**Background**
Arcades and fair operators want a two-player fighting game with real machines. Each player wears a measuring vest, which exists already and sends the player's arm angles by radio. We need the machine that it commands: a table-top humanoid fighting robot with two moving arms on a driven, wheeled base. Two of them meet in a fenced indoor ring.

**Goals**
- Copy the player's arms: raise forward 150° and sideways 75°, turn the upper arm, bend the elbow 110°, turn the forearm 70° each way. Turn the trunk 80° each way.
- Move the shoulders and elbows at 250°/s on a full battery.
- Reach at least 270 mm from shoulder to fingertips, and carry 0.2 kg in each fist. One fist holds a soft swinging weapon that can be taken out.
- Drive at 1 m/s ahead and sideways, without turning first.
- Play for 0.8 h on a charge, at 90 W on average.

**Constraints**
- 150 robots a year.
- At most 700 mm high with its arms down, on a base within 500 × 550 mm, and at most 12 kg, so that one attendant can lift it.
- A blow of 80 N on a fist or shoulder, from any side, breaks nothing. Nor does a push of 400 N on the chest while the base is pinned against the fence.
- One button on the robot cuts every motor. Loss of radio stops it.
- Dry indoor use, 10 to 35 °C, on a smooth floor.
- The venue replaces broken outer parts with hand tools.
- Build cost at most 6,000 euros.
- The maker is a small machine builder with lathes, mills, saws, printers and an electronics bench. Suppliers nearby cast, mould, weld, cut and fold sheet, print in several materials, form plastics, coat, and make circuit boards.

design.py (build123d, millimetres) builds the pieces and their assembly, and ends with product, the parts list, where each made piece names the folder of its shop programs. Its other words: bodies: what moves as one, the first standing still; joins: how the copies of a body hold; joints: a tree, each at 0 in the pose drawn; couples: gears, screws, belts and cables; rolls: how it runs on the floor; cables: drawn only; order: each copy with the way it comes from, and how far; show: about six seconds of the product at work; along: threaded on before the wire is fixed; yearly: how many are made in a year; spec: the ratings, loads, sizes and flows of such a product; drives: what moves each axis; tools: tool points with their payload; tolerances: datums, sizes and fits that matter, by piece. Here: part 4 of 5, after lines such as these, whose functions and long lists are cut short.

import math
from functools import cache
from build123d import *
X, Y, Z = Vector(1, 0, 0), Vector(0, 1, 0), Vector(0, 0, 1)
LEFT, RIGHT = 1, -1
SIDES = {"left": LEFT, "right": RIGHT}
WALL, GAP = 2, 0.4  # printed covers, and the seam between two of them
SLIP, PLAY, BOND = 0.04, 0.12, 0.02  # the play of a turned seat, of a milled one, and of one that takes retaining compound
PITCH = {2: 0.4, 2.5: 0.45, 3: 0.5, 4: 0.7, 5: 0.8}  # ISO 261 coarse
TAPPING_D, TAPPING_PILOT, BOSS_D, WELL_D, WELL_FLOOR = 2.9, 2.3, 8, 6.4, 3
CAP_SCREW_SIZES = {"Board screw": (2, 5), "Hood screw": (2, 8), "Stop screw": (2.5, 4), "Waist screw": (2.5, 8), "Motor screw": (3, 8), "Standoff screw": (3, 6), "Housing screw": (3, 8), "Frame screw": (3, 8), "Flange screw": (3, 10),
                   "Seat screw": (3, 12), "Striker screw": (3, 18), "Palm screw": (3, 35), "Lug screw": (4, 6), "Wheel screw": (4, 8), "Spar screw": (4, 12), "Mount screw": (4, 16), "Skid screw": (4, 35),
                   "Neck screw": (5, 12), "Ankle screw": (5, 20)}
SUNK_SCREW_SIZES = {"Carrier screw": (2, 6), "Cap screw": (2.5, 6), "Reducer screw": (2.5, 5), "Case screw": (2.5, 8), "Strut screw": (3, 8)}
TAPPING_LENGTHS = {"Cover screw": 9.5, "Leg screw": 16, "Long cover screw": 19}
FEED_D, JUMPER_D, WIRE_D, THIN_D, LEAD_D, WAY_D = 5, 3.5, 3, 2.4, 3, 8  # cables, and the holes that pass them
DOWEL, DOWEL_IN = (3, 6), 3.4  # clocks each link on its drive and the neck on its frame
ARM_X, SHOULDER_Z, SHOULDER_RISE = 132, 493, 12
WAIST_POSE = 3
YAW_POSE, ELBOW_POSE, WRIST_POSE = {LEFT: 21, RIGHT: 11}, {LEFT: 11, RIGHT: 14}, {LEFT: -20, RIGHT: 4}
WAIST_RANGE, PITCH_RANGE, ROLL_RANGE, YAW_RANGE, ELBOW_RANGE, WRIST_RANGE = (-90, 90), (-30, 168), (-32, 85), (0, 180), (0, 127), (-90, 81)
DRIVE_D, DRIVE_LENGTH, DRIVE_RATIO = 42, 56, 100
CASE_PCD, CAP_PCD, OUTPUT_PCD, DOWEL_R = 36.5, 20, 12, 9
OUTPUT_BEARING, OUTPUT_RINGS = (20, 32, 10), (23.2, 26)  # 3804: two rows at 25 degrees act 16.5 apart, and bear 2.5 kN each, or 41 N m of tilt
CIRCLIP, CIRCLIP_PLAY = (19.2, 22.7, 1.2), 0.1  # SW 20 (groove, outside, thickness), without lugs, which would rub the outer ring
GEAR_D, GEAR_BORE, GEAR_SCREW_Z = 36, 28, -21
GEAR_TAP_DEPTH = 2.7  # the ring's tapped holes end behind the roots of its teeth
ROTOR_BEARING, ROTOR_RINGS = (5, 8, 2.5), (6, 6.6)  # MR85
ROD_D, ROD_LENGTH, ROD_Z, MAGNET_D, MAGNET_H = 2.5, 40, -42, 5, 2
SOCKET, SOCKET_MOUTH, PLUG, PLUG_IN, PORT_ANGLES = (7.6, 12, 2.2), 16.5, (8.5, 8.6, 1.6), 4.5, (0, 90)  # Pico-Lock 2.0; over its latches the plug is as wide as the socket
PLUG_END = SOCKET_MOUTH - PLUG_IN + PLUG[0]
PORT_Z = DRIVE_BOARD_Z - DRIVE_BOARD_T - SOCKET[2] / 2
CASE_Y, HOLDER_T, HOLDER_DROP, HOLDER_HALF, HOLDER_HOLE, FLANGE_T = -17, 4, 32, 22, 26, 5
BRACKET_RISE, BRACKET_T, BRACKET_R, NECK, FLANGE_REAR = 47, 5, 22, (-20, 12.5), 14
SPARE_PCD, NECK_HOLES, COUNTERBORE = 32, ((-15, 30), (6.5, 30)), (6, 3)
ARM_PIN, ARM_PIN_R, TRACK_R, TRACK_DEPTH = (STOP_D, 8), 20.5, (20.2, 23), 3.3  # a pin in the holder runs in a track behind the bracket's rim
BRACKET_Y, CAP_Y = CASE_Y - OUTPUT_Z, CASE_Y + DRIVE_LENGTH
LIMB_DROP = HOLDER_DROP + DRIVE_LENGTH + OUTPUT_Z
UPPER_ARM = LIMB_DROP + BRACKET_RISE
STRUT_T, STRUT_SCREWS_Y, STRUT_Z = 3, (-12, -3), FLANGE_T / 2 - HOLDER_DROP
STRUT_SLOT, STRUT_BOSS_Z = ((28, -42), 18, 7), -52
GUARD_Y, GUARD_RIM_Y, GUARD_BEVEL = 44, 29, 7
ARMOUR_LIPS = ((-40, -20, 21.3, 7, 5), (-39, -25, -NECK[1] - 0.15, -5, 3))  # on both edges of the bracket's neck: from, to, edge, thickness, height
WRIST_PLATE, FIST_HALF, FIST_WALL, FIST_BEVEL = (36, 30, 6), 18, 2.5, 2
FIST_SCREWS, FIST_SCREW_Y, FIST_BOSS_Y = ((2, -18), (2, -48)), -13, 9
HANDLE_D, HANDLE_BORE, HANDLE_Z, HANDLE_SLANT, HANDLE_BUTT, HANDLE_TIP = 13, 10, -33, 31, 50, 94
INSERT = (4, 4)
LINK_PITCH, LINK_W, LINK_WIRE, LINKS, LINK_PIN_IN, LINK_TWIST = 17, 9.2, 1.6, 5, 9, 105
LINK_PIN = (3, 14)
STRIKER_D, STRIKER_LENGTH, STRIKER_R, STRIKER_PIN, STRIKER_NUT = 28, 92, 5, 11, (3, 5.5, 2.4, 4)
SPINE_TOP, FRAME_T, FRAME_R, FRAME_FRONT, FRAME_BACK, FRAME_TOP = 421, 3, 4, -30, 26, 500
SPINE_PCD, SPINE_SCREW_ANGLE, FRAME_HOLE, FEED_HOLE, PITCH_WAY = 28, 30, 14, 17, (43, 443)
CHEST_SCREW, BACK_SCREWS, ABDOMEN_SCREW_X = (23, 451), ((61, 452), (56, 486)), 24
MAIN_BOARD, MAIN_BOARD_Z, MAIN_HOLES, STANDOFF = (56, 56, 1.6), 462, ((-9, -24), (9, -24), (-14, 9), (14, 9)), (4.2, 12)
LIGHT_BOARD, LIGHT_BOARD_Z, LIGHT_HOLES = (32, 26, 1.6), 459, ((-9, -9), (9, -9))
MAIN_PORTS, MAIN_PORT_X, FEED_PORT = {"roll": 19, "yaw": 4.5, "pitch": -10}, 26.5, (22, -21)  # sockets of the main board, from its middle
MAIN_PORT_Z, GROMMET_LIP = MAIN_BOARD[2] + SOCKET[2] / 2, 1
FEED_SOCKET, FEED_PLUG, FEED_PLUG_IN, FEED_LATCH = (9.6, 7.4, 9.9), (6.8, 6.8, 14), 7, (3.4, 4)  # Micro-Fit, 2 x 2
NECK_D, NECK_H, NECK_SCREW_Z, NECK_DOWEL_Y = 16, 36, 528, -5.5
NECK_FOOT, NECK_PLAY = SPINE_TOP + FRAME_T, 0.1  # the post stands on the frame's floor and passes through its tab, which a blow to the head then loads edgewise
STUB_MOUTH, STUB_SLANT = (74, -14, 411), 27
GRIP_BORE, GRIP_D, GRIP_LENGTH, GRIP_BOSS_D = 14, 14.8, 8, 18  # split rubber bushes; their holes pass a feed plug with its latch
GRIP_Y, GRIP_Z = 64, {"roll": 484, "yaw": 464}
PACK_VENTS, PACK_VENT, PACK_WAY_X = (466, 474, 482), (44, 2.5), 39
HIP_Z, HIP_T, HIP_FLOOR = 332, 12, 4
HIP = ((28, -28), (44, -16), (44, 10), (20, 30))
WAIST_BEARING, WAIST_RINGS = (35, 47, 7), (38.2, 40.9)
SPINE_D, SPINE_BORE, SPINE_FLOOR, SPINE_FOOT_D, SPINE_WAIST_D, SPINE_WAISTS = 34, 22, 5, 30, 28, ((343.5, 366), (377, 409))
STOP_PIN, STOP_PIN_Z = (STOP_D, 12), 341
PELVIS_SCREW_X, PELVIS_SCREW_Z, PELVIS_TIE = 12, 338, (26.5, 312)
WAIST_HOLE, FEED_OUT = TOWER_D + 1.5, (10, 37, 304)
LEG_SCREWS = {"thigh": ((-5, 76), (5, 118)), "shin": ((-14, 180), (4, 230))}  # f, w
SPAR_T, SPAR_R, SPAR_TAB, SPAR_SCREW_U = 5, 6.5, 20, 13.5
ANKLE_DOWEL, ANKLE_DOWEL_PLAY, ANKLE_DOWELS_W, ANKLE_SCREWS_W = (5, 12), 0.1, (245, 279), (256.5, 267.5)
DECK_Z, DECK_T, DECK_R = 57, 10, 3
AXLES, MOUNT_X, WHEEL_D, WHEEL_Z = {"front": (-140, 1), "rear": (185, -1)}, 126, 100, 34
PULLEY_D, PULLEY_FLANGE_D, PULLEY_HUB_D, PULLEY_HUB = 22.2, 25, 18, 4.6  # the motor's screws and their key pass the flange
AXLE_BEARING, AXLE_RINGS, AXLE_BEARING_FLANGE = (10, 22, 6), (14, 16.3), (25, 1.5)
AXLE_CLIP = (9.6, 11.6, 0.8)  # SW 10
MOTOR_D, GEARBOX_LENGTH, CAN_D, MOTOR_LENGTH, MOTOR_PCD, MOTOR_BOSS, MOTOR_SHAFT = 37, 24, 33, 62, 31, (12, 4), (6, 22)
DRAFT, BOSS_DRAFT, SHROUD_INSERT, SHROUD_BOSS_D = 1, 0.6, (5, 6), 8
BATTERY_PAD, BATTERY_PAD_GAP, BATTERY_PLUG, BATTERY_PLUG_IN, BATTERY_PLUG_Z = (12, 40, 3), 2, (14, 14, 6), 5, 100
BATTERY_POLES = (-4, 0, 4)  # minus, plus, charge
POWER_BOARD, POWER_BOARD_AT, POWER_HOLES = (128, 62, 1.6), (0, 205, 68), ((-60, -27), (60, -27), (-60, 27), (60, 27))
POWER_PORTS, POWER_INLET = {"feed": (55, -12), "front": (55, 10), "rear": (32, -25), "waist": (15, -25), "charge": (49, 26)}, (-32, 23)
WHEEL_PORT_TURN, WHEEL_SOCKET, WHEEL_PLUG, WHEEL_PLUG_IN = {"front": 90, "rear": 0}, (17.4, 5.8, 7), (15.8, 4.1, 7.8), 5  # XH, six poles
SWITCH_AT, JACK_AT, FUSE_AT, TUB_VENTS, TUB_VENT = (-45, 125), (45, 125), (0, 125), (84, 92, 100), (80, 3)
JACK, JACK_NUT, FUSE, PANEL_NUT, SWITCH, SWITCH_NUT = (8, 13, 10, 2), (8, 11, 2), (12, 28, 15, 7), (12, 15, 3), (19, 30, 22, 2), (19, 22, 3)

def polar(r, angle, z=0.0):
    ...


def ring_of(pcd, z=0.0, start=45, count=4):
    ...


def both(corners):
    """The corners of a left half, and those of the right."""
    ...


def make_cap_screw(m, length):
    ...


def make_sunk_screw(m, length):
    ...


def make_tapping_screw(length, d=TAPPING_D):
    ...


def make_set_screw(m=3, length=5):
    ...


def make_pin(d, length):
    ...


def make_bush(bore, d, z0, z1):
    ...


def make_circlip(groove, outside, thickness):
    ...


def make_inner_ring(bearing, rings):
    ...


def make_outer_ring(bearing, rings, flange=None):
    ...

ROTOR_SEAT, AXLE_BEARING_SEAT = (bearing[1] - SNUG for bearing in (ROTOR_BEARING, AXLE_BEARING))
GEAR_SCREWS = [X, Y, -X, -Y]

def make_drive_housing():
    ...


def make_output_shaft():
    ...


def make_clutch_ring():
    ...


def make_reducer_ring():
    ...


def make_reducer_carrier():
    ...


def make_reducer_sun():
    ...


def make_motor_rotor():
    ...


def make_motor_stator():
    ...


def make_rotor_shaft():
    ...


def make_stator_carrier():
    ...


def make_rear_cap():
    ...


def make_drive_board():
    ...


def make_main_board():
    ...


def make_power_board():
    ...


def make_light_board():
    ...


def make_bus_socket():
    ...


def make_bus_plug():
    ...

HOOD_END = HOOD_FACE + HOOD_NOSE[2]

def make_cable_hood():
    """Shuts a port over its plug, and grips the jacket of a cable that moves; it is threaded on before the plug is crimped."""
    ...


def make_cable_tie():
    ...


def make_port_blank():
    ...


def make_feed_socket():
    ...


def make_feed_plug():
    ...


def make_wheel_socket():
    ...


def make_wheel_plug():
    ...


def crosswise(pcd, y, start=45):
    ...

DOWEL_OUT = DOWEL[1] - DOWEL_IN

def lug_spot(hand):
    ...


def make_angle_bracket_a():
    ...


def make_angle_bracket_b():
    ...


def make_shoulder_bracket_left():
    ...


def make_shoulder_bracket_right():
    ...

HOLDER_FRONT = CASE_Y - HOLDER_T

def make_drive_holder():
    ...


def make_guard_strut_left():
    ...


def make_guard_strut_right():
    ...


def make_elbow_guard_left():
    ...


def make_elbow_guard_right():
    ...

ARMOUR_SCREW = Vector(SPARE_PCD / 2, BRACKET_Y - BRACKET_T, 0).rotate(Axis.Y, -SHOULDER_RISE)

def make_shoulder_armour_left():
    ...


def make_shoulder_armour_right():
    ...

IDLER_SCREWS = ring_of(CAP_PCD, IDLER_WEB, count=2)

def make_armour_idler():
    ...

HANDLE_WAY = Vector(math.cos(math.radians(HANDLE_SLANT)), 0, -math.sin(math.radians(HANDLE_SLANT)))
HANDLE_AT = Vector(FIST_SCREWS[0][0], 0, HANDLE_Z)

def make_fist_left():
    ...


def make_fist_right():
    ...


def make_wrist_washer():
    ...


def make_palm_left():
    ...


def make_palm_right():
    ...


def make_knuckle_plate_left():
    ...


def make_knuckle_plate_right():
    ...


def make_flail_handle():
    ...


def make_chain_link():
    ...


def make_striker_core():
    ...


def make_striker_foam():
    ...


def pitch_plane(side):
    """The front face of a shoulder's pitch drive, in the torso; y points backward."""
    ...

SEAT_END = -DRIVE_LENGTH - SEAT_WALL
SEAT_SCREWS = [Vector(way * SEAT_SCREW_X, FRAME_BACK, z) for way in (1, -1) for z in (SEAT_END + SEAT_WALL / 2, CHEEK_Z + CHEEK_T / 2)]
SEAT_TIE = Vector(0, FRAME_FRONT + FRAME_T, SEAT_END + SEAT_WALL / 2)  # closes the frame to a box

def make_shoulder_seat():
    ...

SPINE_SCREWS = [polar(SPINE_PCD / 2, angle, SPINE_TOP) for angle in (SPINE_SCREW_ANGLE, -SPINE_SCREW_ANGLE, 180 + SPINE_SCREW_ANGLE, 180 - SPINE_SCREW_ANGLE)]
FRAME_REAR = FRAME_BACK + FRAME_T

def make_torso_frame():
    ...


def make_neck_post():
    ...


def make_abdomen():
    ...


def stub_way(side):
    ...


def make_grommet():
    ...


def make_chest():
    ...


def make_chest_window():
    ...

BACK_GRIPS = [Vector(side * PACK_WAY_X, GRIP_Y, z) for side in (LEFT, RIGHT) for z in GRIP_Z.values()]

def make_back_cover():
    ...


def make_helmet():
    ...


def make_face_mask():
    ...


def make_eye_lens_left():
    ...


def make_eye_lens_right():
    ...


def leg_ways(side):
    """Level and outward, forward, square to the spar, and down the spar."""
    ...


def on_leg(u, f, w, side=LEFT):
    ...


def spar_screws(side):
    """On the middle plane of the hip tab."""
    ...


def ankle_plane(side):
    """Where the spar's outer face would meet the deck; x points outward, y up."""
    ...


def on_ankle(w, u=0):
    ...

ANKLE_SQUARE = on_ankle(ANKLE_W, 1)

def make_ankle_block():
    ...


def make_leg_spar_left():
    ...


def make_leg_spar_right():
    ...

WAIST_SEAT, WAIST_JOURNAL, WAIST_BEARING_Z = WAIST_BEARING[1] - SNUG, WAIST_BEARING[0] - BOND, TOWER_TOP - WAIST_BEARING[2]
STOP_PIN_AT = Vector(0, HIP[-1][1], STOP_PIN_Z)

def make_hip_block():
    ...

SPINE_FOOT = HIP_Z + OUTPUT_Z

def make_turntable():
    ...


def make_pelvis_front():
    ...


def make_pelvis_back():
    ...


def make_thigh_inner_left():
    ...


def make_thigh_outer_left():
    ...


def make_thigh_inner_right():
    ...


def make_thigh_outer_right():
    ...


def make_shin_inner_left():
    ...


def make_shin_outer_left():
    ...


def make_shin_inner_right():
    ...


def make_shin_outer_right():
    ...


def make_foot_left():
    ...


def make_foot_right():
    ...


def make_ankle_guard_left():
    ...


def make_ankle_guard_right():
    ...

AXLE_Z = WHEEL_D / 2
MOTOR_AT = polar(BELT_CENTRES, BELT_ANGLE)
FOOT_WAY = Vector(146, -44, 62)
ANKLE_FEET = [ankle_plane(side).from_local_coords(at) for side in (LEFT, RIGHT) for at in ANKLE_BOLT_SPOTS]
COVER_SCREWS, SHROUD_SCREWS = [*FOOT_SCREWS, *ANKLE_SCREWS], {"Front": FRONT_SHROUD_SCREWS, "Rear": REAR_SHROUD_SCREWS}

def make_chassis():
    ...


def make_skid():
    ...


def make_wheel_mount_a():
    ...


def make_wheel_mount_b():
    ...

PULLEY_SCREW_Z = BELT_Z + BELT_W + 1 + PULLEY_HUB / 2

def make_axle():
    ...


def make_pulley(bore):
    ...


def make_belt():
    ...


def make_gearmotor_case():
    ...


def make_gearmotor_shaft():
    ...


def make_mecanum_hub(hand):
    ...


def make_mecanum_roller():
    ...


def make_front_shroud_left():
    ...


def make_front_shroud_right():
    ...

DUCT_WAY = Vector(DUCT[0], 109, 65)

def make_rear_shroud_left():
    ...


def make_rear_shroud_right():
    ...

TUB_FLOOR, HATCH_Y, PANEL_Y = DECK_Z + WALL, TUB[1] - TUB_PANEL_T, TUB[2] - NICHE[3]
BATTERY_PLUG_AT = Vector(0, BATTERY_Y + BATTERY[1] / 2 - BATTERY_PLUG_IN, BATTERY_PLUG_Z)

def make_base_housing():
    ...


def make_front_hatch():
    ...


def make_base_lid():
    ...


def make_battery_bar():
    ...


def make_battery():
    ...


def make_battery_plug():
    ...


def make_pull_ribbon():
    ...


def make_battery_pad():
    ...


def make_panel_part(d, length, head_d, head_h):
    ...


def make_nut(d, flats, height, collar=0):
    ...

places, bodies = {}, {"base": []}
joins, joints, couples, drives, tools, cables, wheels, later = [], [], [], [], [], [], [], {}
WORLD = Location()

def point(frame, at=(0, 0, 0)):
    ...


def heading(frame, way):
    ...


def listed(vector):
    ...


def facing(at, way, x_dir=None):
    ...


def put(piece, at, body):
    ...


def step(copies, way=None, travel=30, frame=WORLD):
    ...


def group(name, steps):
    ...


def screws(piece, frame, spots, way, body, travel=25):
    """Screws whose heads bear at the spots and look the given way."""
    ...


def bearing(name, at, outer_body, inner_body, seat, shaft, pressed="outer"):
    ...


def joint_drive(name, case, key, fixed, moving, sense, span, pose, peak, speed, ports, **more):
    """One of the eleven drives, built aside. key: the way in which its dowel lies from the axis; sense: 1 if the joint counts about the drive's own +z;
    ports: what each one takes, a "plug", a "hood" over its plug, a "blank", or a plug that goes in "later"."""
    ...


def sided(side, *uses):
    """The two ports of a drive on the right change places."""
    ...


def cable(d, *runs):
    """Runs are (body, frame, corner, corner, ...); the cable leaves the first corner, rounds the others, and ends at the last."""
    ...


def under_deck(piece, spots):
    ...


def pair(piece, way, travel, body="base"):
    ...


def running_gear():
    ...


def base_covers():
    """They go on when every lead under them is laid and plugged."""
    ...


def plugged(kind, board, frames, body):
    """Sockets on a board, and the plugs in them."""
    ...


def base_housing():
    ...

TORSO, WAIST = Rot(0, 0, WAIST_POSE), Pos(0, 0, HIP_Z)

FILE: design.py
def legs():
    hip, table = put("Hip block", WORLD, "base"), put("Turntable", TORSO, "torso")
    pin, races = put("Stop pin", facing(STOP_PIN_AT, -Y), "base"), bearing("Waist bearing", Pos(0, 0, WAIST_BEARING_Z), "base", "torso", hip, table)
    joins.append([pin, hip, "press"])
    raised = {f"{hand} shoulder roll": 15 for hand in SIDES}  # a hanging fist would meet a leg, so the controller holds hanging arms so far out while the waist turns
    frame = [step(hip), step(pin, Y), joint_drive("waist", WAIST, heading(TORSO, Y), "base", "torso", 1, WAIST_RANGE, WAIST_POSE, 6, 200, ("plug", "blank"), after=raised), step("@waist drive", -Z),
             screws("Waist screw", WAIST, ring_of(CASE_PCD, HIP_FLOOR), Z, "base", 50), step(table, Z, 45), step(races, Z, 60),  # the bearing centres the turntable before it is screwed down
             screws("Flange screw", TORSO, ring_of(OUTPUT_PCD, SPINE_FOOT + SPINE_FLOOR), Z, "torso", 90), pair("Leg spar", -Z, 30),
             screws("Spar screw", WORLD, [at - Z * SPAR_T / 2 for side in (LEFT, RIGHT) for at in spar_screws(side)], -Z, "base", 15)]
    for hand, side in SIDES.items():
        at = ankle_plane(side).location
        ankle, dowels = put("Ankle block", at, "base"), [put("Ankle dowel", at * facing(on_ankle(w, -SPAR_T), ANKLE_SQUARE), "base") for w in ANKLE_DOWELS_W]
        joins.extend([dowel, ankle, "press"] for dowel in dowels)
        frame += [group(f"{hand} ankle", [step(ankle), step(dowels, -ANKLE_SQUARE, 15, at)]), step(f"@{hand} ankle", ANKLE_SQUARE, 15, at),
                  screws("Spar screw", at, [on_ankle(w, -SPAR_T) for w in ANKLE_SCREWS_W], -ANKLE_SQUARE, "base")]
    return [group("legs", frame), step("@legs", Z, 60), under_deck("Ankle screw", [(at.X, at.Y) for at in ANKLE_FEET])]


def leg_covers():
    """They close over the feeds and the front motors' leads."""
    steps = []
    for hand, side in SIDES.items():
        out, forward, square, down = leg_ways(side)
        inner, outer = (put(f"Shin {half} {hand}", WORLD, "base") for half in ("inner", "outer"))
        steps += [step(outer, square, 40), step(inner, -out, 35)]
        inner, outer = (put(f"Thigh {half} {hand}", WORLD, "base") for half in ("inner", "outer"))
        steps += [{"put": [inner], "path": [listed(square * -4), listed(forward * 80)]}, step(outer, square, 40),
                  screws("Leg screw", WORLD, [on_leg(-SPAR_T / 2 - WELL_FLOOR, f, w, side) for spots in LEG_SCREWS.values() for f, w in spots], -square, "base", 35),
                  {"put": [put(f"Foot {hand}", WORLD, "base")], "path": [listed(forward * 2), listed(down * -58), listed(forward * 90)]}, step(put(f"Ankle guard {hand}", WORLD, "base"), X * -side, 40)]
    back, grips = put("Pelvis back", WORLD, "base"), [put("Cord grip", facing(at, Y), "base") for at in both([FEED_OUT])]
    joins.extend([grip, back, "press"] for grip in grips)
    return steps + [under_deck("Long cover screw", both(COVER_SCREWS)), step(back, Y, 45), step(grips, Y, 12),
                    screws("Frame screw", WORLD, [(way * PELVIS_SCREW_X, HIP[-1][1] + WELL_FLOOR, PELVIS_SCREW_Z) for way in (1, -1)], Y, "base"),
                    step(put("Pelvis front", WORLD, "base"), -Y, 60), screws("Cover screw", WORLD, [(x, WELL_FLOOR, z) for x, z in both([PELVIS_TIE])], Y, "base", 45)]


def pitch_case(side):
    """One port looks down, the other back."""
    return TORSO * pitch_plane(side).location * Rot(0, 0, 0 if side == LEFT else 90)


def stop_screws(case, way, body):
    """Two screws in the front of an in-line drive, in the holes on either side of that way; their heads stop the bracket's lug."""
    return screws("Stop screw", case, [at for at in ring_of(CASE_PCD) if heading(case, at).dot(way) > 0], Z, body, 10)


def torso():
    frame = put("Torso frame", TORSO, "torso")
    posts = [[put("Standoff", TORSO * facing((x, y, middle + z), way), "torso") for x, z in holes]
             for holes, y, middle, way in ((MAIN_HOLES, FRAME_BACK, MAIN_BOARD_Z, Y), (LIGHT_HOLES, FRAME_FRONT + FRAME_T, LIGHT_BOARD_Z, -Y))]
    grommets = [put("Grommet", TORSO * facing((0, y, MAIN_BOARD_Z), Y), "torso") for y in (FRAME_FRONT, FRAME_BACK)]
    neck, dowel = put("Neck post", TORSO * Pos(0, 0, NECK_FOOT), "torso"), put("Dowel", TORSO * Pos(0, NECK_DOWEL_Y, NECK_FOOT - DOWEL_OUT), "torso")
    joins.extend([[dowel, neck, "press"], *([post, frame, "press"] for post in posts[0] + posts[1]), *([grommet, frame, "snap"] for grommet in grommets)])  # the standoffs clinch into the sheet
    steps = [step(put("Abdomen", TORSO, "torso"), Z, 90),
             group("frame", [step(frame), step(posts[0], -Y, 12, TORSO), step(posts[1], Y, 12, TORSO), step(grommets, Y, 12, TORSO), group("neck", [step(neck), step(dowel, -Z, 10)]), step("@neck", Z, 90),
                             screws("Neck screw", TORSO, [Z * SPINE_TOP], -Z, "torso", 20)]), step("@frame", Z),
             screws("Flange screw", TORSO, [at + Z * FRAME_T for at in SPINE_SCREWS], Z, "torso", 130),
             screws("Cover screw", TORSO, [(way * ABDOMEN_SCREW_X, 0, SPINE_TOP + FRAME_T) for way in (1, -1)], Z, "torso", 130)]
    for hand, side in SIDES.items():
        seat, name = TORSO * pitch_plane(side).location, f"{hand} shoulder pitch"
        steps += [group(f"{hand} seat", [step(put("Shoulder seat", seat, "torso")),
                                         joint_drive(name, pitch_case(side), heading(TORSO, -Y), "torso", f"{hand} shoulder", -side, PITCH_RANGE, 0, 6, 300, sided(side, "later", "blank")),
                                         step(f"@{name} drive", Z, 40, seat), screws("Seat screw", seat, ring_of(CAP_PCD, SEAT_END), -Z, "torso"), *later[name],
                                         stop_screws(pitch_case(side), -Z, "torso")]),
                  step(f"@{hand} seat", Z, 70, seat), screws("Frame screw", seat, [at + Y * FRAME_T for at in SEAT_SCREWS], Y, "torso"),
                  screws("Frame screw", seat, [SEAT_TIE - Y * FRAME_T], -Y, "torso")]
    bushes = [put("Cord grip", TORSO * facing((x, FRAME_REAR + WALL, z), Y), "torso") for x, z in both([PITCH_WAY])]
    joins.extend([bush, frame, "press"] for bush in bushes)
    steps.append(step(bushes, Y, 12, TORSO))
    main, light = put("Main board", MAIN, "torso"), put("Light board", LIGHT, "torso")
    sockets, plugs = plugged("Feed", main, [MAIN * facing((x, y, 0), -Z, X) for x, y in both([FEED_PORT])], "torso")
    branches = {side: plugged("Bus", main, [MAIN * facing((side * (MAIN_PORT_X - SOCKET_MOUTH), y, MAIN_PORT_Z), Z, X * side) for y in MAIN_PORTS.values()], "torso") for side in (LEFT, RIGHT)}
    later["arm leads"] = [step(leads, X * side, 12, MAIN) for side, (_, leads) in branches.items()]  # those of roll and yaw are first threaded through the back cover
    steps.append(group("main board", [step(main), step(sockets, -Z, 15, MAIN), step(branches[LEFT][0] + branches[RIGHT][0], Z, 15, MAIN)]))
    for copy, size, holes, board in (("@main board", MAIN_BOARD, MAIN_HOLES, MAIN), (light, LIGHT_BOARD, LIGHT_HOLES, LIGHT)):
        steps += [step(copy, Z, 20, board), screws("Standoff screw", board, [(x, y, size[2]) for x, y in holes], Z, "torso")]
    return steps + [{"put": [plug], "path": [listed(heading(TORSO, -Y) * 26), listed(Z * -6), listed(heading(MAIN, X * way) * 100)]} for plug, way in zip(plugs, (1, -1))]


MAIN, LIGHT = TORSO * facing((0, FRAME_BACK + STANDOFF[1], MAIN_BOARD_Z), Y, -X), TORSO * facing((0, FRAME_FRONT + FRAME_T - STANDOFF[1], LIGHT_BOARD_Z), -Y, X)


def torso_covers():
    chest, window, helmet, mask = (put(piece, TORSO, "torso") for piece in ("Chest", "Chest window", "Helmet", "Face mask"))
    lenses = [put(f"Eye lens {hand}", TORSO, "torso") for hand in SIDES]
    grips = {side: put("Cord grip", TORSO * facing((side * STUB_MOUTH[0], *STUB_MOUTH[1:]), stub_way(side)), "torso") for side in (LEFT, RIGHT)}
    back, branches = put("Back cover", TORSO, "torso"), [put("Cord grip", TORSO * facing(at, Y), "torso") for at in BACK_GRIPS]
    joins.extend([[window, chest, "glue"], [mask, helmet, "glue"], *([lens, mask, "glue"] for lens in lenses), *([grip, chest, "press"] for grip in grips.values()), *([grip, back, "press"] for grip in branches)])
    return [step(chest, -Y, 70, TORSO), *(step(grip, stub_way(side), 12, TORSO) for side, grip in grips.items()),
            screws("Frame screw", TORSO, [(x, FRAME_FRONT - WELL_FLOOR, z) for x, z in both([CHEST_SCREW])], -Y, "torso", 35), step(window, -Y, 20, TORSO),
            step(back, Y, 70, TORSO), step(branches, Y, 12, TORSO), screws("Standoff screw", TORSO, [(x, FRAME_REAR + WELL_FLOOR, z) for x, z in both(BACK_SCREWS)], Y, "torso"),
            group("head", [step(helmet), step(mask, -Y, 40, TORSO), step(lenses, -Y, 30, TORSO)]), step("@head", Z, 45),
            screws("Flange screw", TORSO, [(0, NECK_D / 2 + FLANGE_T, NECK_SCREW_Z)], Y, "torso", 40)]


def arm_frames(side):
    shoulder = TORSO * Pos(side * ARM_X, 0, SHOULDER_Z)
    elbow = shoulder * Pos(0, 0, -UPPER_ARM) * Rot(0, 0, -side * YAW_POSE[side])
    forearm = elbow * Rot(0, -side * ELBOW_POSE[side], 0)
    return shoulder, elbow, forearm, forearm * Pos(0, 0, -LIMB_DROP) * Rot(0, 0, -side * WRIST_POSE[side])


def cross_case(frame, side):
    return frame * facing(Y * CASE_Y, -Y, -X if side == LEFT else -Z)


def inline_case(frame, port):
    """port: the way in which its first port looks; the holder takes the drive in steps of 45 degrees."""
    return frame * facing(Z * -(HOLDER_DROP + DRIVE_LENGTH), -Z, port)


def limb(name, frame, body, cross, inline, case, *stops):
    """A holder with its crosswise drive, and its in-line drive, which stands at case."""
    holder, pin = put("Drive holder", frame, body), put("Arm stop pin", frame * facing((0, CASE_Y, -ARM_PIN_R), -Y), body)
    joins.append([pin, holder, "press"])
    return group(name, [step(holder), step(pin, -Y, 10, frame), inline, step("@" + inline["group"], -Z, 20, frame), screws("Flange screw", case, ring_of(CAP_PCD, -DRIVE_LENGTH - FLANGE_T), -Z, body, 15),
                        cross, step("@" + cross["group"], Y, 50, frame), screws("Case screw", frame, crosswise(CASE_PCD, HOLDER_FRONT + 0.1), -Y, body), *stops])


def bracket(piece, hand, frame, body):
    return [group(f"{body} bracket", [step(put(piece, frame, body)), screws("Lug screw", frame, [lug_spot(hand)], Z, body, 10)]),
            step(f"@{body} bracket", -Z, 20, frame), screws("Flange screw", frame, ring_of(OUTPUT_PCD, BRACKET_RISE - FLANGE_T), -Z, body, 15)]


def hub_screws(frame, body):
    return screws("Frame screw", frame, crosswise(OUTPUT_PCD, BRACKET_Y - BRACKET_T + COUNTERBORE[1]), -Y, body)


def arm(hand):
    side = SIDES[hand]
    shoulder, elbow, forearm, wrist = arm_frames(side)
    link, upper, fork, lower, fist = (f"{hand} {body}" for body in ("shoulder", "upper arm", "elbow link", "forearm", "fist"))
    angled = shoulder * Rot(0, -side * (90 + SHOULDER_RISE), 0)
    strut, idler = forearm * Pos(side * (HOLDER_HALF + STRUT_T / 2), 0, 0), shoulder * facing(Y * CAP_Y, Y, X)
    armour, guard = put(f"Shoulder armour {hand}", shoulder, link), put(f"Elbow guard {hand}", forearm, lower)
    shut = wrist * Pos(0, GAP if side == LEFT else 0, 0)  # the empty hand closes its gap
    grip, palm, knuckles = put(f"Fist {hand}", wrist, fist), put(f"Palm {hand}", shut, fist), put(f"Knuckle plate {hand}", wrist, fist)
    inserts = [put("Insert", wrist * facing((side * x, FIST_HALF, z), -Y), fist) for x, z in FIST_SCREWS]
    joins.extend([insert, knuckles, "press"] for insert in inserts)  # knurled, and melted in
    tools.append({"on": grip, "at": listed(point(wrist, (0, FIST_HALF, HANDLE_Z))), "payload_kg": 0.2})
    yaw_case, wrist_case = inline_case(shoulder, Y - X), inline_case(forearm, -X if side == LEFT else Y)  # the yaw drive's hoods lie behind it, clear of the shoulder's bracket
    roll = joint_drive(f"{hand} shoulder roll", cross_case(shoulder, side), heading(angled, Z), upper, link, -side, ROLL_RANGE, 0, 5, 300, sided(side, "hood", "blank"),
                       after={f"{hand} shoulder pitch": 90})  # the arm crosses the chest only when it is raised
    yaw = joint_drive(f"{hand} arm yaw", yaw_case, heading(elbow, -Y), upper, fork, side, YAW_RANGE, YAW_POSE[side], 3, 360, ("hood", "hood"))
    bend = joint_drive(f"{hand} elbow", cross_case(forearm, side), heading(elbow, Z), lower, fork, -side, ELBOW_RANGE, ELBOW_POSE[side], 3, 360, sided(side, "blank", "plug"))
    twist = joint_drive(f"{hand} forearm roll", wrist_case, heading(wrist, Y), lower, fist, side, WRIST_RANGE, WRIST_POSE[side], 2, 360, sided(side, "hood", "plug"))
    steps = [*bracket(f"Shoulder bracket {hand}", -side, angled, link), limb(upper, shoulder, upper, roll, yaw, yaw_case, stop_screws(yaw_case, heading(shoulder, X * side - Y), upper)),
             step(f"@{upper}", Y, 60, shoulder), hub_screws(angled, link), *bracket("Angle bracket A" if side == LEFT else "Angle bracket B", side, elbow, fork),
             limb(lower, forearm, lower, bend, twist, wrist_case),
             step(f"@{lower}", Y, 60, forearm), hub_screws(elbow, fork),
             step(put(f"Guard strut {hand}", strut, lower), X * side, 20, forearm), screws("Strut screw", strut, [(side * STRUT_T / 2, y, STRUT_Z) for y in STRUT_SCREWS_Y], X * side, lower),
             step(guard, Y, 30, forearm), screws("Flange screw", forearm, crosswise(CAP_PCD, CAP_Y + FLANGE_T), Y, lower),
             screws("Cover screw", strut, [(0, GUARD_Y + WALL, STRUT_BOSS_Z)], Y, lower),
             {"put": [armour], "path": [listed(heading(shoulder, -Y) * (ARMOUR_LIPS[1][-1] + 0.2)), listed(heading(angled, X * side) * 80)]},
             screws("Frame screw", shoulder, [(side * ARMOUR_SCREW.X, ARMOUR_SCREW.Y - WELL_FLOOR, ARMOUR_SCREW.Z)], -Y, link),
             step(put("Armour idler", idler, upper), Z, 20, idler), screws("Frame screw", idler, IDLER_SCREWS, Z, upper),
             step(grip, -Z, 20, wrist), step(put("Wrist washer", wrist * Pos(0, 0, -WRIST_PLATE[2]), fist), -Z, 60, wrist), screws("Seat screw", wrist, ring_of(OUTPUT_PCD, -WRIST_PLATE[2]), -Z, fist, 20),
             group(f"{hand} knuckles", [step(knuckles), step(inserts, -Y, 10, wrist)]), step(f"@{hand} knuckles", Y, 50, wrist)]
    if side == RIGHT:
        steps += flail(wrist, fist)
    return steps + [step(palm, -Y, 30, wrist), screws("Palm screw", shut, [(side * x, FIST_SCREW_Y, z) for x, z in FIST_SCREWS], -Y, fist, 45)]


def flail(wrist, fist):
    way, pin_z, bend = Vector(-HANDLE_WAY.X, 0, HANDLE_WAY.Z), HANDLE_TIP - LINK_PIN_IN, (LINK_W - LINK_WIRE) / 2
    along = wrist * facing((-HANDLE_AT.X, 0, HANDLE_AT.Z), way, Y.cross(way))
    handle, pin = put("Flail handle", along, fist), put("Link pin", along * facing((0, -LINK_PIN[1] / 2, pin_z), Y), fist)
    first = put("Chain link", along * Pos(0, 0, pin_z + (LINK_PITCH - LINK_PIN[0]) / 2), fist)
    eye = point(along, (0, 0, pin_z + LINK_PITCH + (LINK_WIRE - LINK_PIN[0]) / 2 - bend)) - Z * bend
    hang = [Pos(eye + Z * (LINK_WIRE / 2 - (k + 0.5) * LINK_PITCH)) * Rot(0, 0, 90 + WAIST_POSE + YAW_POSE[RIGHT] + WRIST_POSE[RIGHT] + LINK_TWIST * k) for k in range(LINKS)]
    links = [put("Chain link", at, "flail") for at in hang]
    top = hang[-1] * Pos(0, 0, (LINK_PIN[0] - LINK_PITCH) / 2 + STRIKER_PIN) * Rot(0, 0, 180)
    core, foam = put("Striker core", top, "flail"), put("Striker foam", top, "flail")
    tie, nut = screws("Striker screw", top, [(0, -HANDLE_D / 2, -STRIKER_PIN)], -Y, "flail"), screws("Striker nut", top, [(0, HANDLE_D / 2, -STRIKER_PIN)], Y, "flail")
    joins.extend([[pin, handle, "press"], [first, pin, "linked"], [foam, core, "glue"], *([a, b, "linked"] for a, b in zip(links, links[1:] + tie["put"]))])
    joints.append({"name": "chain", "type": "ball", "on": fist, "moves": "flail", "at": listed(eye), "axis": [0, 0, 1], "slack": True})
    return [group("flail", [step(handle), step(first, Z, 25, along), step(pin, -Y, 20, along), *({"put": [link], "in_place": "opened"} for link in links),
                            group("striker", [step(core), step(foam, -Z, 100)]), step("@striker", -Z, 25), tie, nut]), step("@flail", -Y, 40, wrist)]


order = [step(put("Chassis", WORLD, "base")), *legs(), *base_housing(), *running_gear(), *later["base leads"], *leg_covers(), *base_covers(),
         *torso(), *arm("left"), *arm("right"), *later["arm leads"], *torso_covers()]


# ---- Cables

CROSS_PORT_Y, INLINE_PORT_Z = CASE_Y - PORT_Z, -HOLDER_DROP - DRIVE_LENGTH - PORT_Z
BOARD_TOP = POWER_BOARD_AT[2] + POWER_BOARD[2]


WHEEL_PLUG_TOP, FEED_PLUG_TOP = WHEEL_SOCKET[2] - WHEEL_PLUG_IN + WHEEL_PLUG[2], FEED_SOCKET[2] - FEED_PLUG_IN + FEED_PLUG[2]


def power_port(x, y, rise, plug=0):
    return [Vector(POWER_BOARD_AT[0] + x, POWER_BOARD_AT[1] + y, BOARD_TOP + z) for z in (plug, rise)]


def main_port(name, x):
    return [(at, FRAME_BACK + STANDOFF[1] + MAIN_PORT_Z, MAIN_BOARD_Z + MAIN_PORTS[name]) for at in (MAIN_PORT_X + PLUG_END - SOCKET_MOUTH, x)]


def supply_cables():
    fuse, jack, switch = (PANEL_Y - part[1] for part in (FUSE, JACK, SWITCH))
    pack = [[BATTERY_PLUG_AT + (x, y * BATTERY_PLUG[1], 0) for y in (0, 0.5, 2.4)] for x in BATTERY_POLES]
    minus, plus = (power_port(POWER_INLET[0] + pole, POWER_INLET[1], rise) for pole, rise in ((-2.5, 18), (2.5, 30)))  # XT30: pin 1 is minus
    for corners in ([*pack[1], (2, 196, FUSE_AT[1]), (2, fuse, FUSE_AT[1])],
                    [(-3, fuse, FUSE_AT[1]), (-3, 194, FUSE_AT[1]), (-41, 194, SWITCH_AT[1]), (-41, switch, SWITCH_AT[1])],
                    [(-49, switch, SWITCH_AT[1]), (-49, 196, SWITCH_AT[1]), (-44, 196, 100), *plus[::-1]],
                    [*pack[0], *minus[::-1]]):
        cable(WIRE_D, ("base", WORLD, *corners))
    to_pack, sleeve_pole, pin_pole = (power_port(POWER_PORTS["charge"][0] + pole, POWER_PORTS["charge"][1], 26) for pole in (-2.5, 0, 2.5))
    cable(THIN_D, ("base", WORLD, *pack[2], *to_pack[::-1]))
    for x, pole in ((JACK_AT[0] - 1.5, sleeve_pole), (JACK_AT[0] + 1.5, pin_pole)):
        cable(THIN_D, ("base", WORLD, (x, jack, JACK_AT[1]), (x, 210, JACK_AT[1]), (x + 4, 210, 104), *pole[::-1]))
    cable(THIN_D, ("torso", TORSO, *((x, y, MAIN_BOARD_Z) for x, y in ((0, FRAME_BACK + STANDOFF[1]), (0, 19), (12, 10), (12, -10), (0, -19), (0, FRAME_FRONT + FRAME_T - STANDOFF[1])))))


def side_cables(hand):
    """Drawn for the left side."""
    side = SIDES[hand]

    def run(body, frame, *corners):
        return (body, frame, *((side * x, y, z) for x, y, z in corners))

    shoulder, _, forearm, _ = arm_frames(side)
    upper, lower, waist_z, motor_x = f"{hand} upper arm", f"{hand} forearm", HIP_Z + PORT_Z, MOUNT_X + MOTOR_LENGTH - 4
    motor = {end: [(motor_x, y + way * MOTOR_AT.X, z) for z in (DECK_Z + 4, AXLE_Z + MOTOR_AT.Y - (CAN_D - 3) / 2)] for end, (y, way) in AXLES.items()}
    cable(WIRE_D, run("base", WORLD, *power_port(*POWER_PORTS["rear"], 24, WHEEL_PLUG_TOP), (62, 176, 94), (80, 166, 84), (79, 146, 74), (82, 124, 73), (86, DUCT_WAY.Y, DUCT_WAY.Z), (112, DUCT_WAY.Y, DUCT_WAY.Z), (150, 110, 62), *motor["rear"]))
    cable(WIRE_D, run("base", WORLD, *power_port(*POWER_PORTS["front"], 22, WHEEL_PLUG_TOP), (77, 202, 86), (79, 182, 65), (79, 150, 62), (80, 126, 62), (87, 110, 62), (87, 92, 62), (102, 62, 59), (120, 24, 59),
                      FOOT_WAY + Y * 16, FOOT_WAY - Y * 16, (160, -68, 61), *motor["front"]))
    riser = run("base", WORLD, *power_port(*POWER_PORTS["feed"], 26, FEED_PLUG_TOP), (55, 193, 118), (76, 164, 118), (75, 154, 69), (77, 124, 68), (87, 110, 68), (87, 88, 68), (100, 70, 64),
                *(on_leg(-7, f, w) for f, w in ((-4, 272), (-4, 236), (-3, 180), (-4, 116), (7, 84))), (48, 2, waist_z + 4), (28, 10, 294), *((FEED_OUT[0] + x, y, FEED_OUT[2]) for x, y in ((3, 21), (0, 30), (0, 44), (0, 86))),
                (8, 84, 362), (44, 24, 364))
    mouth, down = Vector(STUB_MOUTH), stub_way(LEFT)
    cable(FEED_D, riser, run("torso", TORSO, (72, -8, 364), mouth + down * 20, mouth - down * 4, mouth - down * 35,
                             *((FEED_PORT[0], y, MAIN_BOARD_Z + FEED_PORT[1]) for y in (-10, FRAME_BACK + STANDOFF[1] - FEED_PLUG_TOP))))
    if side == LEFT:
        cable(JUMPER_D, ("base", WORLD, *power_port(*POWER_PORTS["waist"], 22), (66, 178, 100), (81, 160, 100), (80, 150, 75), (81, 124, 74), (89, 110, 73), (89, 88, 73), (98, 68, 68),
                         *(on_leg(-12, f, w) for f, w in ((-4, 270), (-4, 236), (-3, 180), (-4, 116), (5, 84))), (50, 2, waist_z), (36, 0, waist_z), (PLUG_END, 0, waist_z)))
    port = [pitch_plane(LEFT).from_local_coords((r, 0, PORT_Z)) for r in (PLUG_END + 13, PLUG_END)]
    cable(JUMPER_D, run("torso", TORSO, *main_port("pitch", 35), (39, 52, 449), *((PITCH_WAY[0], y, PITCH_WAY[1]) for y in (43, 11)), *port))
    # Free lengths between the grips: 250 to the roll drive, 300 to the yaw drive and 310 round the elbow, enough to reach the stops.
    for name, loop, tail in (("roll", (138, 92), [(-40, 62, -42), (-43, CROSS_PORT_Y + 4, -32), (-44, CROSS_PORT_Y, 0), (-HOOD_END, CROSS_PORT_Y, 0), (-PLUG_END, CROSS_PORT_Y, 0)]),
                             ("yaw", (178, 70), [(-54, 84, -58), *(polar(r, 135, INLINE_PORT_Z) for r in (HOOD_END + 36, HOOD_END + 4, PLUG_END))])):
        z = GRIP_Z[name]
        cable(FEED_D, run("torso", TORSO, *main_port(name, PACK_WAY_X), (PACK_WAY_X, GRIP_Y - GRIP_LENGTH, z), (PACK_WAY_X, GRIP_Y + 12, z), (PACK_WAY_X, loop[0], z), (loop[1], loop[0], z - 36)), run(upper, shoulder, *tail))
    cable(FEED_D, run(upper, shoulder, *(polar(r, 45, INLINE_PORT_Z) for r in (PLUG_END, HOOD_END - 6, HOOD_END + 6)), (26, 46, INLINE_PORT_Z), (16, 104, INLINE_PORT_Z - 6), (8, 104, -104), (-62, 26, -132)),
          run(lower, forearm, (-66, 4, INLINE_PORT_Z - 14), (-HOOD_END - 4, 0, INLINE_PORT_Z), (-PLUG_END, 0, INLINE_PORT_Z)))
    cable(JUMPER_D, run(lower, forearm, (0, PLUG_END, INLINE_PORT_Z), (0, CROSS_PORT_Y + 2, INLINE_PORT_Z), (0, CROSS_PORT_Y, -PLUG_END)))


supply_cables()
for hand in SIDES:
    side_cables(hand)

def copies(name, piece):
    return [at * piece for at in places[name]]


if __name__ == "__main__":
    assembly = Compound(children=[
        *copies("Chassis", make_chassis()),  # Chassis
        *copies("Hip block", make_hip_block()),  # Hip block
        *copies("Turntable", make_turntable()),  # Turntable
        *copies("Stop pin", make_pin(*STOP_PIN)),  # Stop pin
        *copies("Waist bearing outer ring", make_outer_ring(WAIST_BEARING, WAIST_RINGS)),  # Waist bearing outer ring
        *copies("Waist bearing inner ring", make_inner_ring(WAIST_BEARING, WAIST_RINGS)),  # Waist bearing inner ring
        *copies("Waist screw", make_cap_screw(*CAP_SCREW_SIZES["Waist screw"])),  # Waist screw
        *copies("Drive housing", make_drive_housing()),  # Drive housing
        *copies("Output shaft", make_output_shaft()),  # Output shaft
        *copies("Encoder rod", make_pin(ROD_D, ROD_LENGTH)),  # Encoder rod
        *copies("Output bearing outer ring", make_outer_ring(OUTPUT_BEARING, OUTPUT_RINGS)),  # Output bearing outer ring
        *copies("Output bearing inner ring", make_inner_ring(OUTPUT_BEARING, OUTPUT_RINGS)),  # Output bearing inner ring
        *copies("Dowel", make_pin(*DOWEL)),  # Dowel
        *copies("Circlip", make_circlip(*CIRCLIP)),  # Circlip
        *copies("Clutch ring", make_clutch_ring()),  # Clutch ring
        *copies("Reducer ring", make_reducer_ring()),  # Reducer ring
        *copies("Reducer carrier", make_reducer_carrier()),  # Reducer carrier
        *copies("Reducer sun", make_reducer_sun()),  # Reducer sun

        *copies("Stator carrier", make_stator_carrier()),  # Stator carrier
        *copies("Motor stator", make_motor_stator()),  # Motor stator
        *copies("Rotor shaft", make_rotor_shaft()),  # Rotor shaft
        *copies("Motor rotor", make_motor_rotor()),  # Motor rotor
        *copies("Rotor bearing outer ring", make_outer_ring(ROTOR_BEARING, ROTOR_RINGS)),  # Rotor bearing outer ring
        *copies("Rotor bearing inner ring", make_inner_ring(ROTOR_BEARING, ROTOR_RINGS)),  # Rotor bearing inner ring
        *copies("Encoder magnet", make_bush(ROD_D + SLIP, MAGNET_D, 0, MAGNET_H)),  # Encoder magnet
        *copies("Drive board", make_drive_board()),  # Drive board
        *copies("Bus socket", make_bus_socket()),  # Bus socket
        *copies("Bus plug", make_bus_plug()),  # Bus plug
        *copies("Port blank", make_port_blank()),  # Port blank
        *copies("Cable hood", make_cable_hood()),  # Cable hood
        *copies("Cable tie", make_cable_tie()),  # Cable tie
        *copies("Hood screw", make_cap_screw(*CAP_SCREW_SIZES["Hood screw"])),  # Hood screw
        *copies("Rear cap", make_rear_cap()),  # Rear cap
        *copies("Carrier screw", make_sunk_screw(*SUNK_SCREW_SIZES["Carrier screw"])),  # Carrier screw
        *copies("Stop screw", make_cap_screw(*CAP_SCREW_SIZES["Stop screw"])),  # Stop screw
        *copies("Lug screw", make_cap_screw(*CAP_SCREW_SIZES["Lug screw"])),  # Lug screw
        *copies("Reducer screw", make_sunk_screw(*SUNK_SCREW_SIZES["Reducer screw"])),  # Reducer screw
        *copies("Board screw", make_cap_screw(*CAP_SCREW_SIZES["Board screw"])),  # Board screw
        *copies("Cap screw", make_sunk_screw(*SUNK_SCREW_SIZES["Cap screw"])),  # Cap screw
        *copies("Case screw", make_sunk_screw(*SUNK_SCREW_SIZES["Case screw"])),  # Case screw
        *copies("Flange screw", make_cap_screw(*CAP_SCREW_SIZES["Flange screw"])),  # Flange screw
        *copies("Leg spar left", make_leg_spar_left()),  # Leg spar left
        *copies("Leg spar right", make_leg_spar_right()),  # Leg spar right
        *copies("Spar screw", make_cap_screw(*CAP_SCREW_SIZES["Spar screw"])),  # Spar screw
        *copies("Ankle block", make_ankle_block()),  # Ankle block
        *copies("Ankle dowel", make_pin(*ANKLE_DOWEL)),  # Ankle dowel
        *copies("Ankle screw", make_cap_screw(*CAP_SCREW_SIZES["Ankle screw"])),  # Ankle screw
        *copies("Shin inner left", make_shin_inner_left()),  # Shin inner left
        *copies("Shin outer left", make_shin_outer_left()),  # Shin outer left
        *copies("Thigh inner left", make_thigh_inner_left()),  # Thigh inner left
        *copies("Thigh outer left", make_thigh_outer_left()),  # Thigh outer left
        *copies("Leg screw", make_tapping_screw(TAPPING_LENGTHS["Leg screw"])),  # Leg screw
        *copies("Foot left", make_foot_left()),  # Foot left
        *copies("Ankle guard left", make_ankle_guard_left()),  # Ankle guard left
        *copies("Shin inner right", make_shin_inner_right()),  # Shin inner right
        *copies("Shin outer right", make_shin_outer_right()),  # Shin outer right
        *copies("Thigh inner right", make_thigh_inner_right()),  # Thigh inner right
        *copies("Thigh outer right", make_thigh_outer_right()),  # Thigh outer right
        *copies("Foot right", make_foot_right()),  # Foot right
        *copies("Ankle guard right", make_ankle_guard_right()),  # Ankle guard right
        *copies("Long cover screw", make_tapping_screw(TAPPING_LENGTHS["Long cover screw"])),  # Long cover screw
        *copies("Pelvis back", make_pelvis_back()),  # Pelvis back
        *copies("Frame screw", make_cap_screw(*CAP_SCREW_SIZES["Frame screw"])),  # Frame screw
        *copies("Pelvis front", make_pelvis_front()),  # Pelvis front
        *copies("Cover screw", make_tapping_screw(TAPPING_LENGTHS["Cover screw"])),  # Cover screw
        *copies("Battery", make_battery()),  # Battery
        *copies("Pull ribbon", make_pull_ribbon()),  # Pull ribbon
        *copies("Battery plug", make_battery_plug()),  # Battery plug
        *copies("Battery bar", make_battery_bar()),  # Battery bar
        *copies("Battery pad", make_battery_pad()),  # Battery pad
        *copies("Base housing", make_base_housing()),  # Base housing
        *copies("Housing screw", make_cap_screw(*CAP_SCREW_SIZES["Housing screw"])),  # Housing screw
        *copies("Power board", make_power_board()),  # Power board
        *copies("Kill switch", make_panel_part(*SWITCH)),  # Kill switch
        *copies("Switch nut", make_nut(*SWITCH_NUT)),  # Switch nut
        *copies("Charge socket", make_panel_part(*JACK)),  # Charge socket
        *copies("Charge socket nut", make_nut(*JACK_NUT)),  # Charge socket nut
        *copies("Fuse holder", make_panel_part(*FUSE)),  # Fuse holder
        *copies("Panel nut", make_nut(*PANEL_NUT)),  # Panel nut
        *copies("Front hatch", make_front_hatch()),  # Front hatch
        *copies("Base lid", make_base_lid()),  # Base lid
        *copies("Wheel socket", make_wheel_socket()),  # Wheel socket
        *copies("Wheel plug", make_wheel_plug()),  # Wheel plug
        *copies("Wheel mount A", make_wheel_mount_a()),  # Wheel mount A
        *copies("Wheel mount B", make_wheel_mount_b()),  # Wheel mount B
        *copies("Axle", make_axle()),  # Axle
        *copies("Axle clip", make_circlip(*AXLE_CLIP)),  # Axle clip
        *copies("Axle bearing outer ring", make_outer_ring(AXLE_BEARING, AXLE_RINGS, AXLE_BEARING_FLANGE)),  # Axle bearing outer ring
        *copies("Axle bearing inner ring", make_inner_ring(AXLE_BEARING, AXLE_RINGS)),  # Axle bearing inner ring
        *copies("Gearmotor case", make_gearmotor_case()),  # Gearmotor case
        *copies("Gearmotor shaft", make_gearmotor_shaft()),  # Gearmotor shaft
        *copies("Wheel pulley", make_pulley(AXLE_BEARING[0])),  # Wheel pulley
        *copies("Motor pulley", make_pulley(MOTOR_SHAFT[0])),  # Motor pulley
        *copies("Toothed belt", make_belt()),  # Toothed belt
        *copies("Mecanum hub B", make_mecanum_hub(-1)),  # Mecanum hub B
        *copies("Mecanum roller", make_mecanum_roller()),  # Mecanum roller
        *copies("Motor screw", make_cap_screw(*CAP_SCREW_SIZES["Motor screw"])),  # Motor screw
        *copies("Pulley screw", make_set_screw()),  # Pulley screw
        *copies("Wheel screw", make_cap_screw(*CAP_SCREW_SIZES["Wheel screw"])),  # Wheel screw
        *copies("Skid", make_skid()),  # Skid
        *copies("Skid screw", make_cap_screw(*CAP_SCREW_SIZES["Skid screw"])),  # Skid screw
        *copies("Mount screw", make_cap_screw(*CAP_SCREW_SIZES["Mount screw"])),  # Mount screw
        *copies("Front shroud left", make_front_shroud_left()),  # Front shroud left
        *copies("Shroud insert", make_bush(4, SHROUD_INSERT[0], -SHROUD_INSERT[1], 0)),  # Shroud insert
        *copies("Mecanum hub A", make_mecanum_hub(1)),  # Mecanum hub A
        *copies("Rear shroud left", make_rear_shroud_left()),  # Rear shroud left
        *copies("Front shroud right", make_front_shroud_right()),  # Front shroud right
        *copies("Rear shroud right", make_rear_shroud_right()),  # Rear shroud right
        *copies("Torso frame", make_torso_frame()),  # Torso frame
        *copies("Standoff", make_bush(3, STANDOFF[0], 0, STANDOFF[1])),  # Standoff
        *copies("Grommet", make_grommet()),  # Grommet
        *copies("Abdomen", make_abdomen()),  # Abdomen
        *copies("Neck post", make_neck_post()),  # Neck post
        *copies("Neck screw", make_cap_screw(*CAP_SCREW_SIZES["Neck screw"])),  # Neck screw
        *copies("Shoulder seat", make_shoulder_seat()),  # Shoulder seat
        *copies("Seat screw", make_cap_screw(*CAP_SCREW_SIZES["Seat screw"])),  # Seat screw
        *copies("Main board", make_main_board()),  # Main board
        *copies("Light board", make_light_board()),  # Light board
        *copies("Feed socket", make_feed_socket()),  # Feed socket
        *copies("Feed plug", make_feed_plug()),  # Feed plug
        *copies("Standoff screw", make_cap_screw(*CAP_SCREW_SIZES["Standoff screw"])),  # Standoff screw
        *copies("Chest", make_chest()),  # Chest
        *copies("Chest window", make_chest_window()),  # Chest window
        *copies("Helmet", make_helmet()),  # Helmet
        *copies("Face mask", make_face_mask()),  # Face mask
        *copies("Eye lens left", make_eye_lens_left()),  # Eye lens left
        *copies("Eye lens right", make_eye_lens_right()),  # Eye lens right
        *copies("Cord grip", make_bush(FEED_D, GRIP_D, -GRIP_LENGTH, 0)),  # Cord grip
        *copies("Back cover", make_back_cover()),  # Back cover
        *copies("Shoulder armour left", make_shoulder_armour_left()),  # Shoulder armour left
        *copies("Elbow guard left", make_elbow_guard_left()),  # Elbow guard left
        *copies("Fist left", make_fist_left()),  # Fist left
        *copies("Wrist washer", make_wrist_washer()),  # Wrist washer
        *copies("Palm left", make_palm_left()),  # Palm left
        *copies("Knuckle plate left", make_knuckle_plate_left()),  # Knuckle plate left
        *copies("Insert", make_bush(3, INSERT[0], -INSERT[1], 0)),  # Insert
        *copies("Angle bracket B", make_angle_bracket_b()),  # Angle bracket B
        *copies("Shoulder bracket left", make_shoulder_bracket_left()),  # Shoulder bracket left
        *copies("Shoulder bracket right", make_shoulder_bracket_right()),  # Shoulder bracket right
        *copies("Arm stop pin", make_pin(*ARM_PIN)),  # Arm stop pin
        *copies("Armour idler", make_armour_idler()),  # Armour idler
        *copies("Drive holder", make_drive_holder()),  # Drive holder
        *copies("Angle bracket A", make_angle_bracket_a()),  # Angle bracket A
        *copies("Guard strut left", make_guard_strut_left()),  # Guard strut left
        *copies("Strut screw", make_sunk_screw(*SUNK_SCREW_SIZES["Strut screw"])),  # Strut screw
        *copies("Palm screw", make_cap_screw(*CAP_SCREW_SIZES["Palm screw"])),  # Palm screw
        *copies("Shoulder armour right", make_shoulder_armour_right()),  # Shoulder armour right
        *copies("Elbow guard right", make_elbow_guard_right()),  # Elbow guard right
        *copies("Fist right", make_fist_right()),  # Fist right
        *copies("Palm right", make_palm_right()),  # Palm right
        *copies("Knuckle plate right", make_knuckle_plate_right()),  # Knuckle plate right
        *copies("Guard strut right", make_guard_strut_right()),  # Guard strut right
        *copies("Flail handle", make_flail_handle()),  # Flail handle
        *copies("Link pin", make_pin(*LINK_PIN)),  # Link pin
        *copies("Chain link", make_chain_link()),  # Chain link
        *copies("Striker core", make_striker_core()),  # Striker core
        *copies("Striker foam", make_striker_foam()),  # Striker foam
        *copies("Striker screw", make_cap_screw(*CAP_SCREW_SIZES["Striker screw"])),  # Striker screw
        *copies("Striker nut", make_nut(*STRIKER_NUT)),  # Striker nut
    ])

ALU, HARD_ALU, SHEET, STAINLESS, NYLON, BLEND = "aluminium 6061-T6", "aluminium 7075-T6", "aluminium 5052-H32", "stainless steel 303", "PA12", "PC-ABS"
GREY, DARK, BLACK, SILVER, ANODISED, BRIGHT = "#626065 paint", "#403e46 paint", "#1b1a20 paint", "#c6c5cd paint", "#17161b anodised", "aluminium"


def made(material, finish, *names):
    return {name: {"folder": name.lower().replace(" ", "_"), "material": material, "finish": finish} for name in names}


def handed(*names):
    return [f"{name} {hand}" for name in names for hand in SIDES]


def bought(name, finish, material, grams, **more):
    return {"bought": name, "finish": finish, "material": material, "grams": grams, **more}


def thread(m, start, end, male=False, pitch=None):
    return {"male": male, "d": m, "pitch": pitch or PITCH[m], "from": listed(Vector(start)), "to": listed(Vector(end))}


def ball_bearing(piece, name, grams):
    return {f"{piece} {ring} ring": bought(name, "steel", "bearing steel 100Cr6", grams * share) for ring, share in (("outer", 0.65), ("inner", 0.35))}


# The motor gives 6 N m at most, the clutch slips at 7 to 9, and the reducer bears 10. At 9 N m its last stage (4 to 1, 5 planets, 6 wide) has 1130 MPa on its flanks,
# with 1.25 for the planets' shares and 1.3 for the face, against the 1470 that case-hardened steel bears for good; the middle stage has 1090.
REDUCER, MOTOR, GEARMOTOR = "planetary reducer 36 mm, 3 stages, case-hardened gears, 100:1, 5 N m rated, 10 N m peak, hollow, sun bored 4.5 H7", "frameless brushless outrunner motor 2806, 24 V 40 W, 0.06 N m, 0.033 N m/A, with Hall sensors", "DC gear motor 37 mm, centre shaft, 24 V 20 W, 30:1, 300 rpm, with Hall encoder and suppression capacitors"
BLACK_SCREWS = ("Cap screw", "Carrier screw", "Hood screw", "Stop screw", "Lug screw")
# Every screw and set screw that goes into aluminium or steel is set with medium thread lock.
PIECES = {
    **made(ALU, ANODISED, "Drive housing", "Rear cap", "Armour idler"), **made(HARD_ALU, ANODISED, "Output shaft"), **made(HARD_ALU, BRIGHT, "Axle"), **made(STAINLESS, "stainless steel", "Rotor shaft"),
    **made(ALU, BRIGHT, "Stator carrier", "Angle bracket A", "Angle bracket B", *handed("Shoulder bracket"), "Drive holder", "Shoulder seat", "Neck post", "Hip block", "Turntable", "Wheel mount A", "Wheel mount B", "Skid", "Striker core", "Ankle block", "Wrist washer"), **made(ALU, ANODISED, "Flail handle"),
    **made(SHEET, BRIGHT, "Chassis", "Torso frame", *handed("Leg spar")), **made("FR4", "green", "Drive board", "Main board", "Power board"), **made("FR4", "white", "Light board"),
    **made(NYLON, GREY, "Chest", "Back cover", *handed("Guard strut", "Shoulder armour")), **made(BLEND, "#626065 plastic", *handed("Front shroud", "Rear shroud")),
    **made(NYLON, DARK, "Helmet", "Base housing", "Front hatch", "Battery bar", *handed("Knuckle plate", "Ankle guard")), **made(NYLON, BLACK, "Base lid", "Cable hood", *handed("Fist", "Palm", "Elbow guard")),
    **made(NYLON, SILVER, "Face mask", "Abdomen", "Pelvis front", "Pelvis back", *handed("Thigh inner", "Thigh outer", "Shin inner", "Shin outer", "Foot")),
    **made("resin", "clear", "Chest window"), **made("resin", "#2f4a4c plastic", *handed("Eye lens")),
    **ball_bearing("Output bearing", "double-row angular contact ball bearing 3804-2Z 20x32x10", 23),
    **ball_bearing("Rotor bearing", "ball bearing MR85ZZ 5x8x2.5", 0.35), **ball_bearing("Axle bearing", "flanged ball bearing F6900ZZ 10x22x6", 11),
    **ball_bearing("Waist bearing", "thin-section ball bearing 6807ZZ 35x47x7", 27),
    "Circlip": bought("snap ring SW 20 for a shaft", "blackened steel", "spring steel", 1, flexible=True), "Axle clip": bought("snap ring SW 10 for a shaft", "blackened steel", "spring steel", 0.2, flexible=True),
    "Clutch ring": bought("tolerance ring 14x8, torque limiter that slips at 7 to 9 N m", "steel", "spring steel", 0.7),
    "Reducer ring": bought(REDUCER, "steel", "alloy steel 42CrMo4", 42, threads=[thread(2.5, way * GEAR_D / 2 + Z * GEAR_SCREW_Z, way * (GEAR_D / 2 - GEAR_TAP_DEPTH) + Z * GEAR_SCREW_Z) for way in GEAR_SCREWS]),
    "Reducer carrier": bought(REDUCER, "blackened steel", "case-hardening steel 16MnCr5", 45), "Reducer sun": bought(REDUCER, "steel", "case-hardening steel 16MnCr5", 0.4),
    "Motor stator": bought(MOTOR, "copper", "copper", 21), "Motor rotor": bought(MOTOR, "nickel", "mild steel S235", 17),
    "Encoder rod": {"bought": f"ISO2338 {ROD_D}x{ROD_LENGTH}"}, "Encoder magnet": bought("diametric ring magnet 5x2.5x2 for a magnetic encoder", "nickel", "steel", 0.3),
    "Bus socket": bought("keyed 4-pole board socket, 2 mm pitch, 6.5 A", "white plastic", "PA6", 0.3), "Bus plug": bought("keyed 4-pole crimp plug, 2 mm pitch, 6.5 A", "black plastic", "PA6", 0.3),
    "Port blank": bought("rubber dust plug for a 16x4 port", "black rubber", "rubber", 0.2), "Cable tie": bought("cable tie 2.5 mm", "black plastic", "PA6", 0.15),
    "Feed socket": bought("keyed 4-pole board socket, 3 mm pitch, 8.5 A", "black plastic", "PA6", 0.8), "Feed plug": bought("keyed 4-pole crimp plug, 3 mm pitch, 8.5 A", "black plastic", "PA6", 0.8),
    "Wheel socket": bought("keyed 6-pole board socket, 2.5 mm pitch, 3 A", "white plastic", "PA6", 0.5), "Wheel plug": bought("keyed 6-pole crimp plug, 2.5 mm pitch, 3 A", "white plastic", "PA6", 0.5),
    "Gearmotor case": bought(GEARMOTOR, "zinc steel", "mild steel S235", 165, threads=[thread(3, at, at + Z * 5) for at in ring_of(MOTOR_PCD, 0, 30, 6)]), "Gearmotor shaft": bought(GEARMOTOR, "steel", "steel C45", 8),
    **{f"{kind} pulley": bought(f"toothed pulley HTD 3M, 24 teeth, bore {bore}", "aluminium", ALU, 10, threads=[thread(3, (PULLEY_HUB_D / 2, 0, PULLEY_SCREW_Z), (bore / 2, 0, PULLEY_SCREW_Z))])
       for kind, bore in (("Wheel", AXLE_BEARING[0]), ("Motor", MOTOR_SHAFT[0]))},
    "Toothed belt": bought("toothed belt HTD 228-3M-6", "black rubber", "rubber", 4),
    "Mecanum hub A": bought("mecanum wheel 100 mm", "black plastic", "PA6-GF30", 55), "Mecanum hub B": bought("mecanum wheel 100 mm", "black plastic", "PA6-GF30", 55), "Mecanum roller": bought("mecanum wheel 100 mm", "black rubber", "rubber", 11),
    "Battery": bought("lithium battery pack 6S 22.2 V 4 Ah, 60 A, with protection board and thermistor", "blue plastic", "PVC", 600),
    "Battery plug": bought("keyed 3-pole battery plug, 15 A", "yellow plastic", "PA6", 2), "Pull ribbon": bought("self-adhesive pull ribbon 15 mm", "black fabric", "fabric", 0.6), "Battery pad": bought("foam pad 12x40x3", "black foam", "foam", 0.2),
    "Kill switch": bought("latching push-button switch 19 mm, 30 V DC 20 A", "stainless steel", "PA6", 18, threads=[thread(19, (0, 0, 0), (0, 0, -8), True, 1)]),
    "Switch nut": bought("panel nut M19x1", "nickel", "brass C360", 3, threads=[thread(19, (0, 0, 0), (0, 0, 3), False, 1)]),
    "Charge socket": bought("charge socket 5.5x2.1, 30 V 5 A", "nickel", "brass C360", 3, threads=[thread(8, (0, 0, 0), (0, 0, -8), True, 1)]), "Charge socket nut": bought("panel nut M8x1", "nickel", "brass C360", 1, threads=[thread(8, (0, 0, 0), (0, 0, 2), False, 1)]),
    "Fuse holder": bought("panel fuse holder with a slow 5x20 fuse, 15 A", "black plastic", "PA6", 7, threads=[thread(12, (0, 0, 0), (0, 0, -8), True, 1)]), "Panel nut": bought("panel nut M12x1", "nickel", "brass C360", 2, threads=[thread(12, (0, 0, 0), (0, 0, 3), False, 1)]),
    "Grommet": bought("cable grommet for an 8 mm hole in 3 mm sheet", "black rubber", "rubber", 0.3),
    "Cord grip": bought(f"split cord grip bush for a {FEED_D} mm cable in a {GRIP_BORE} mm hole", "black rubber", "rubber", 1.3),
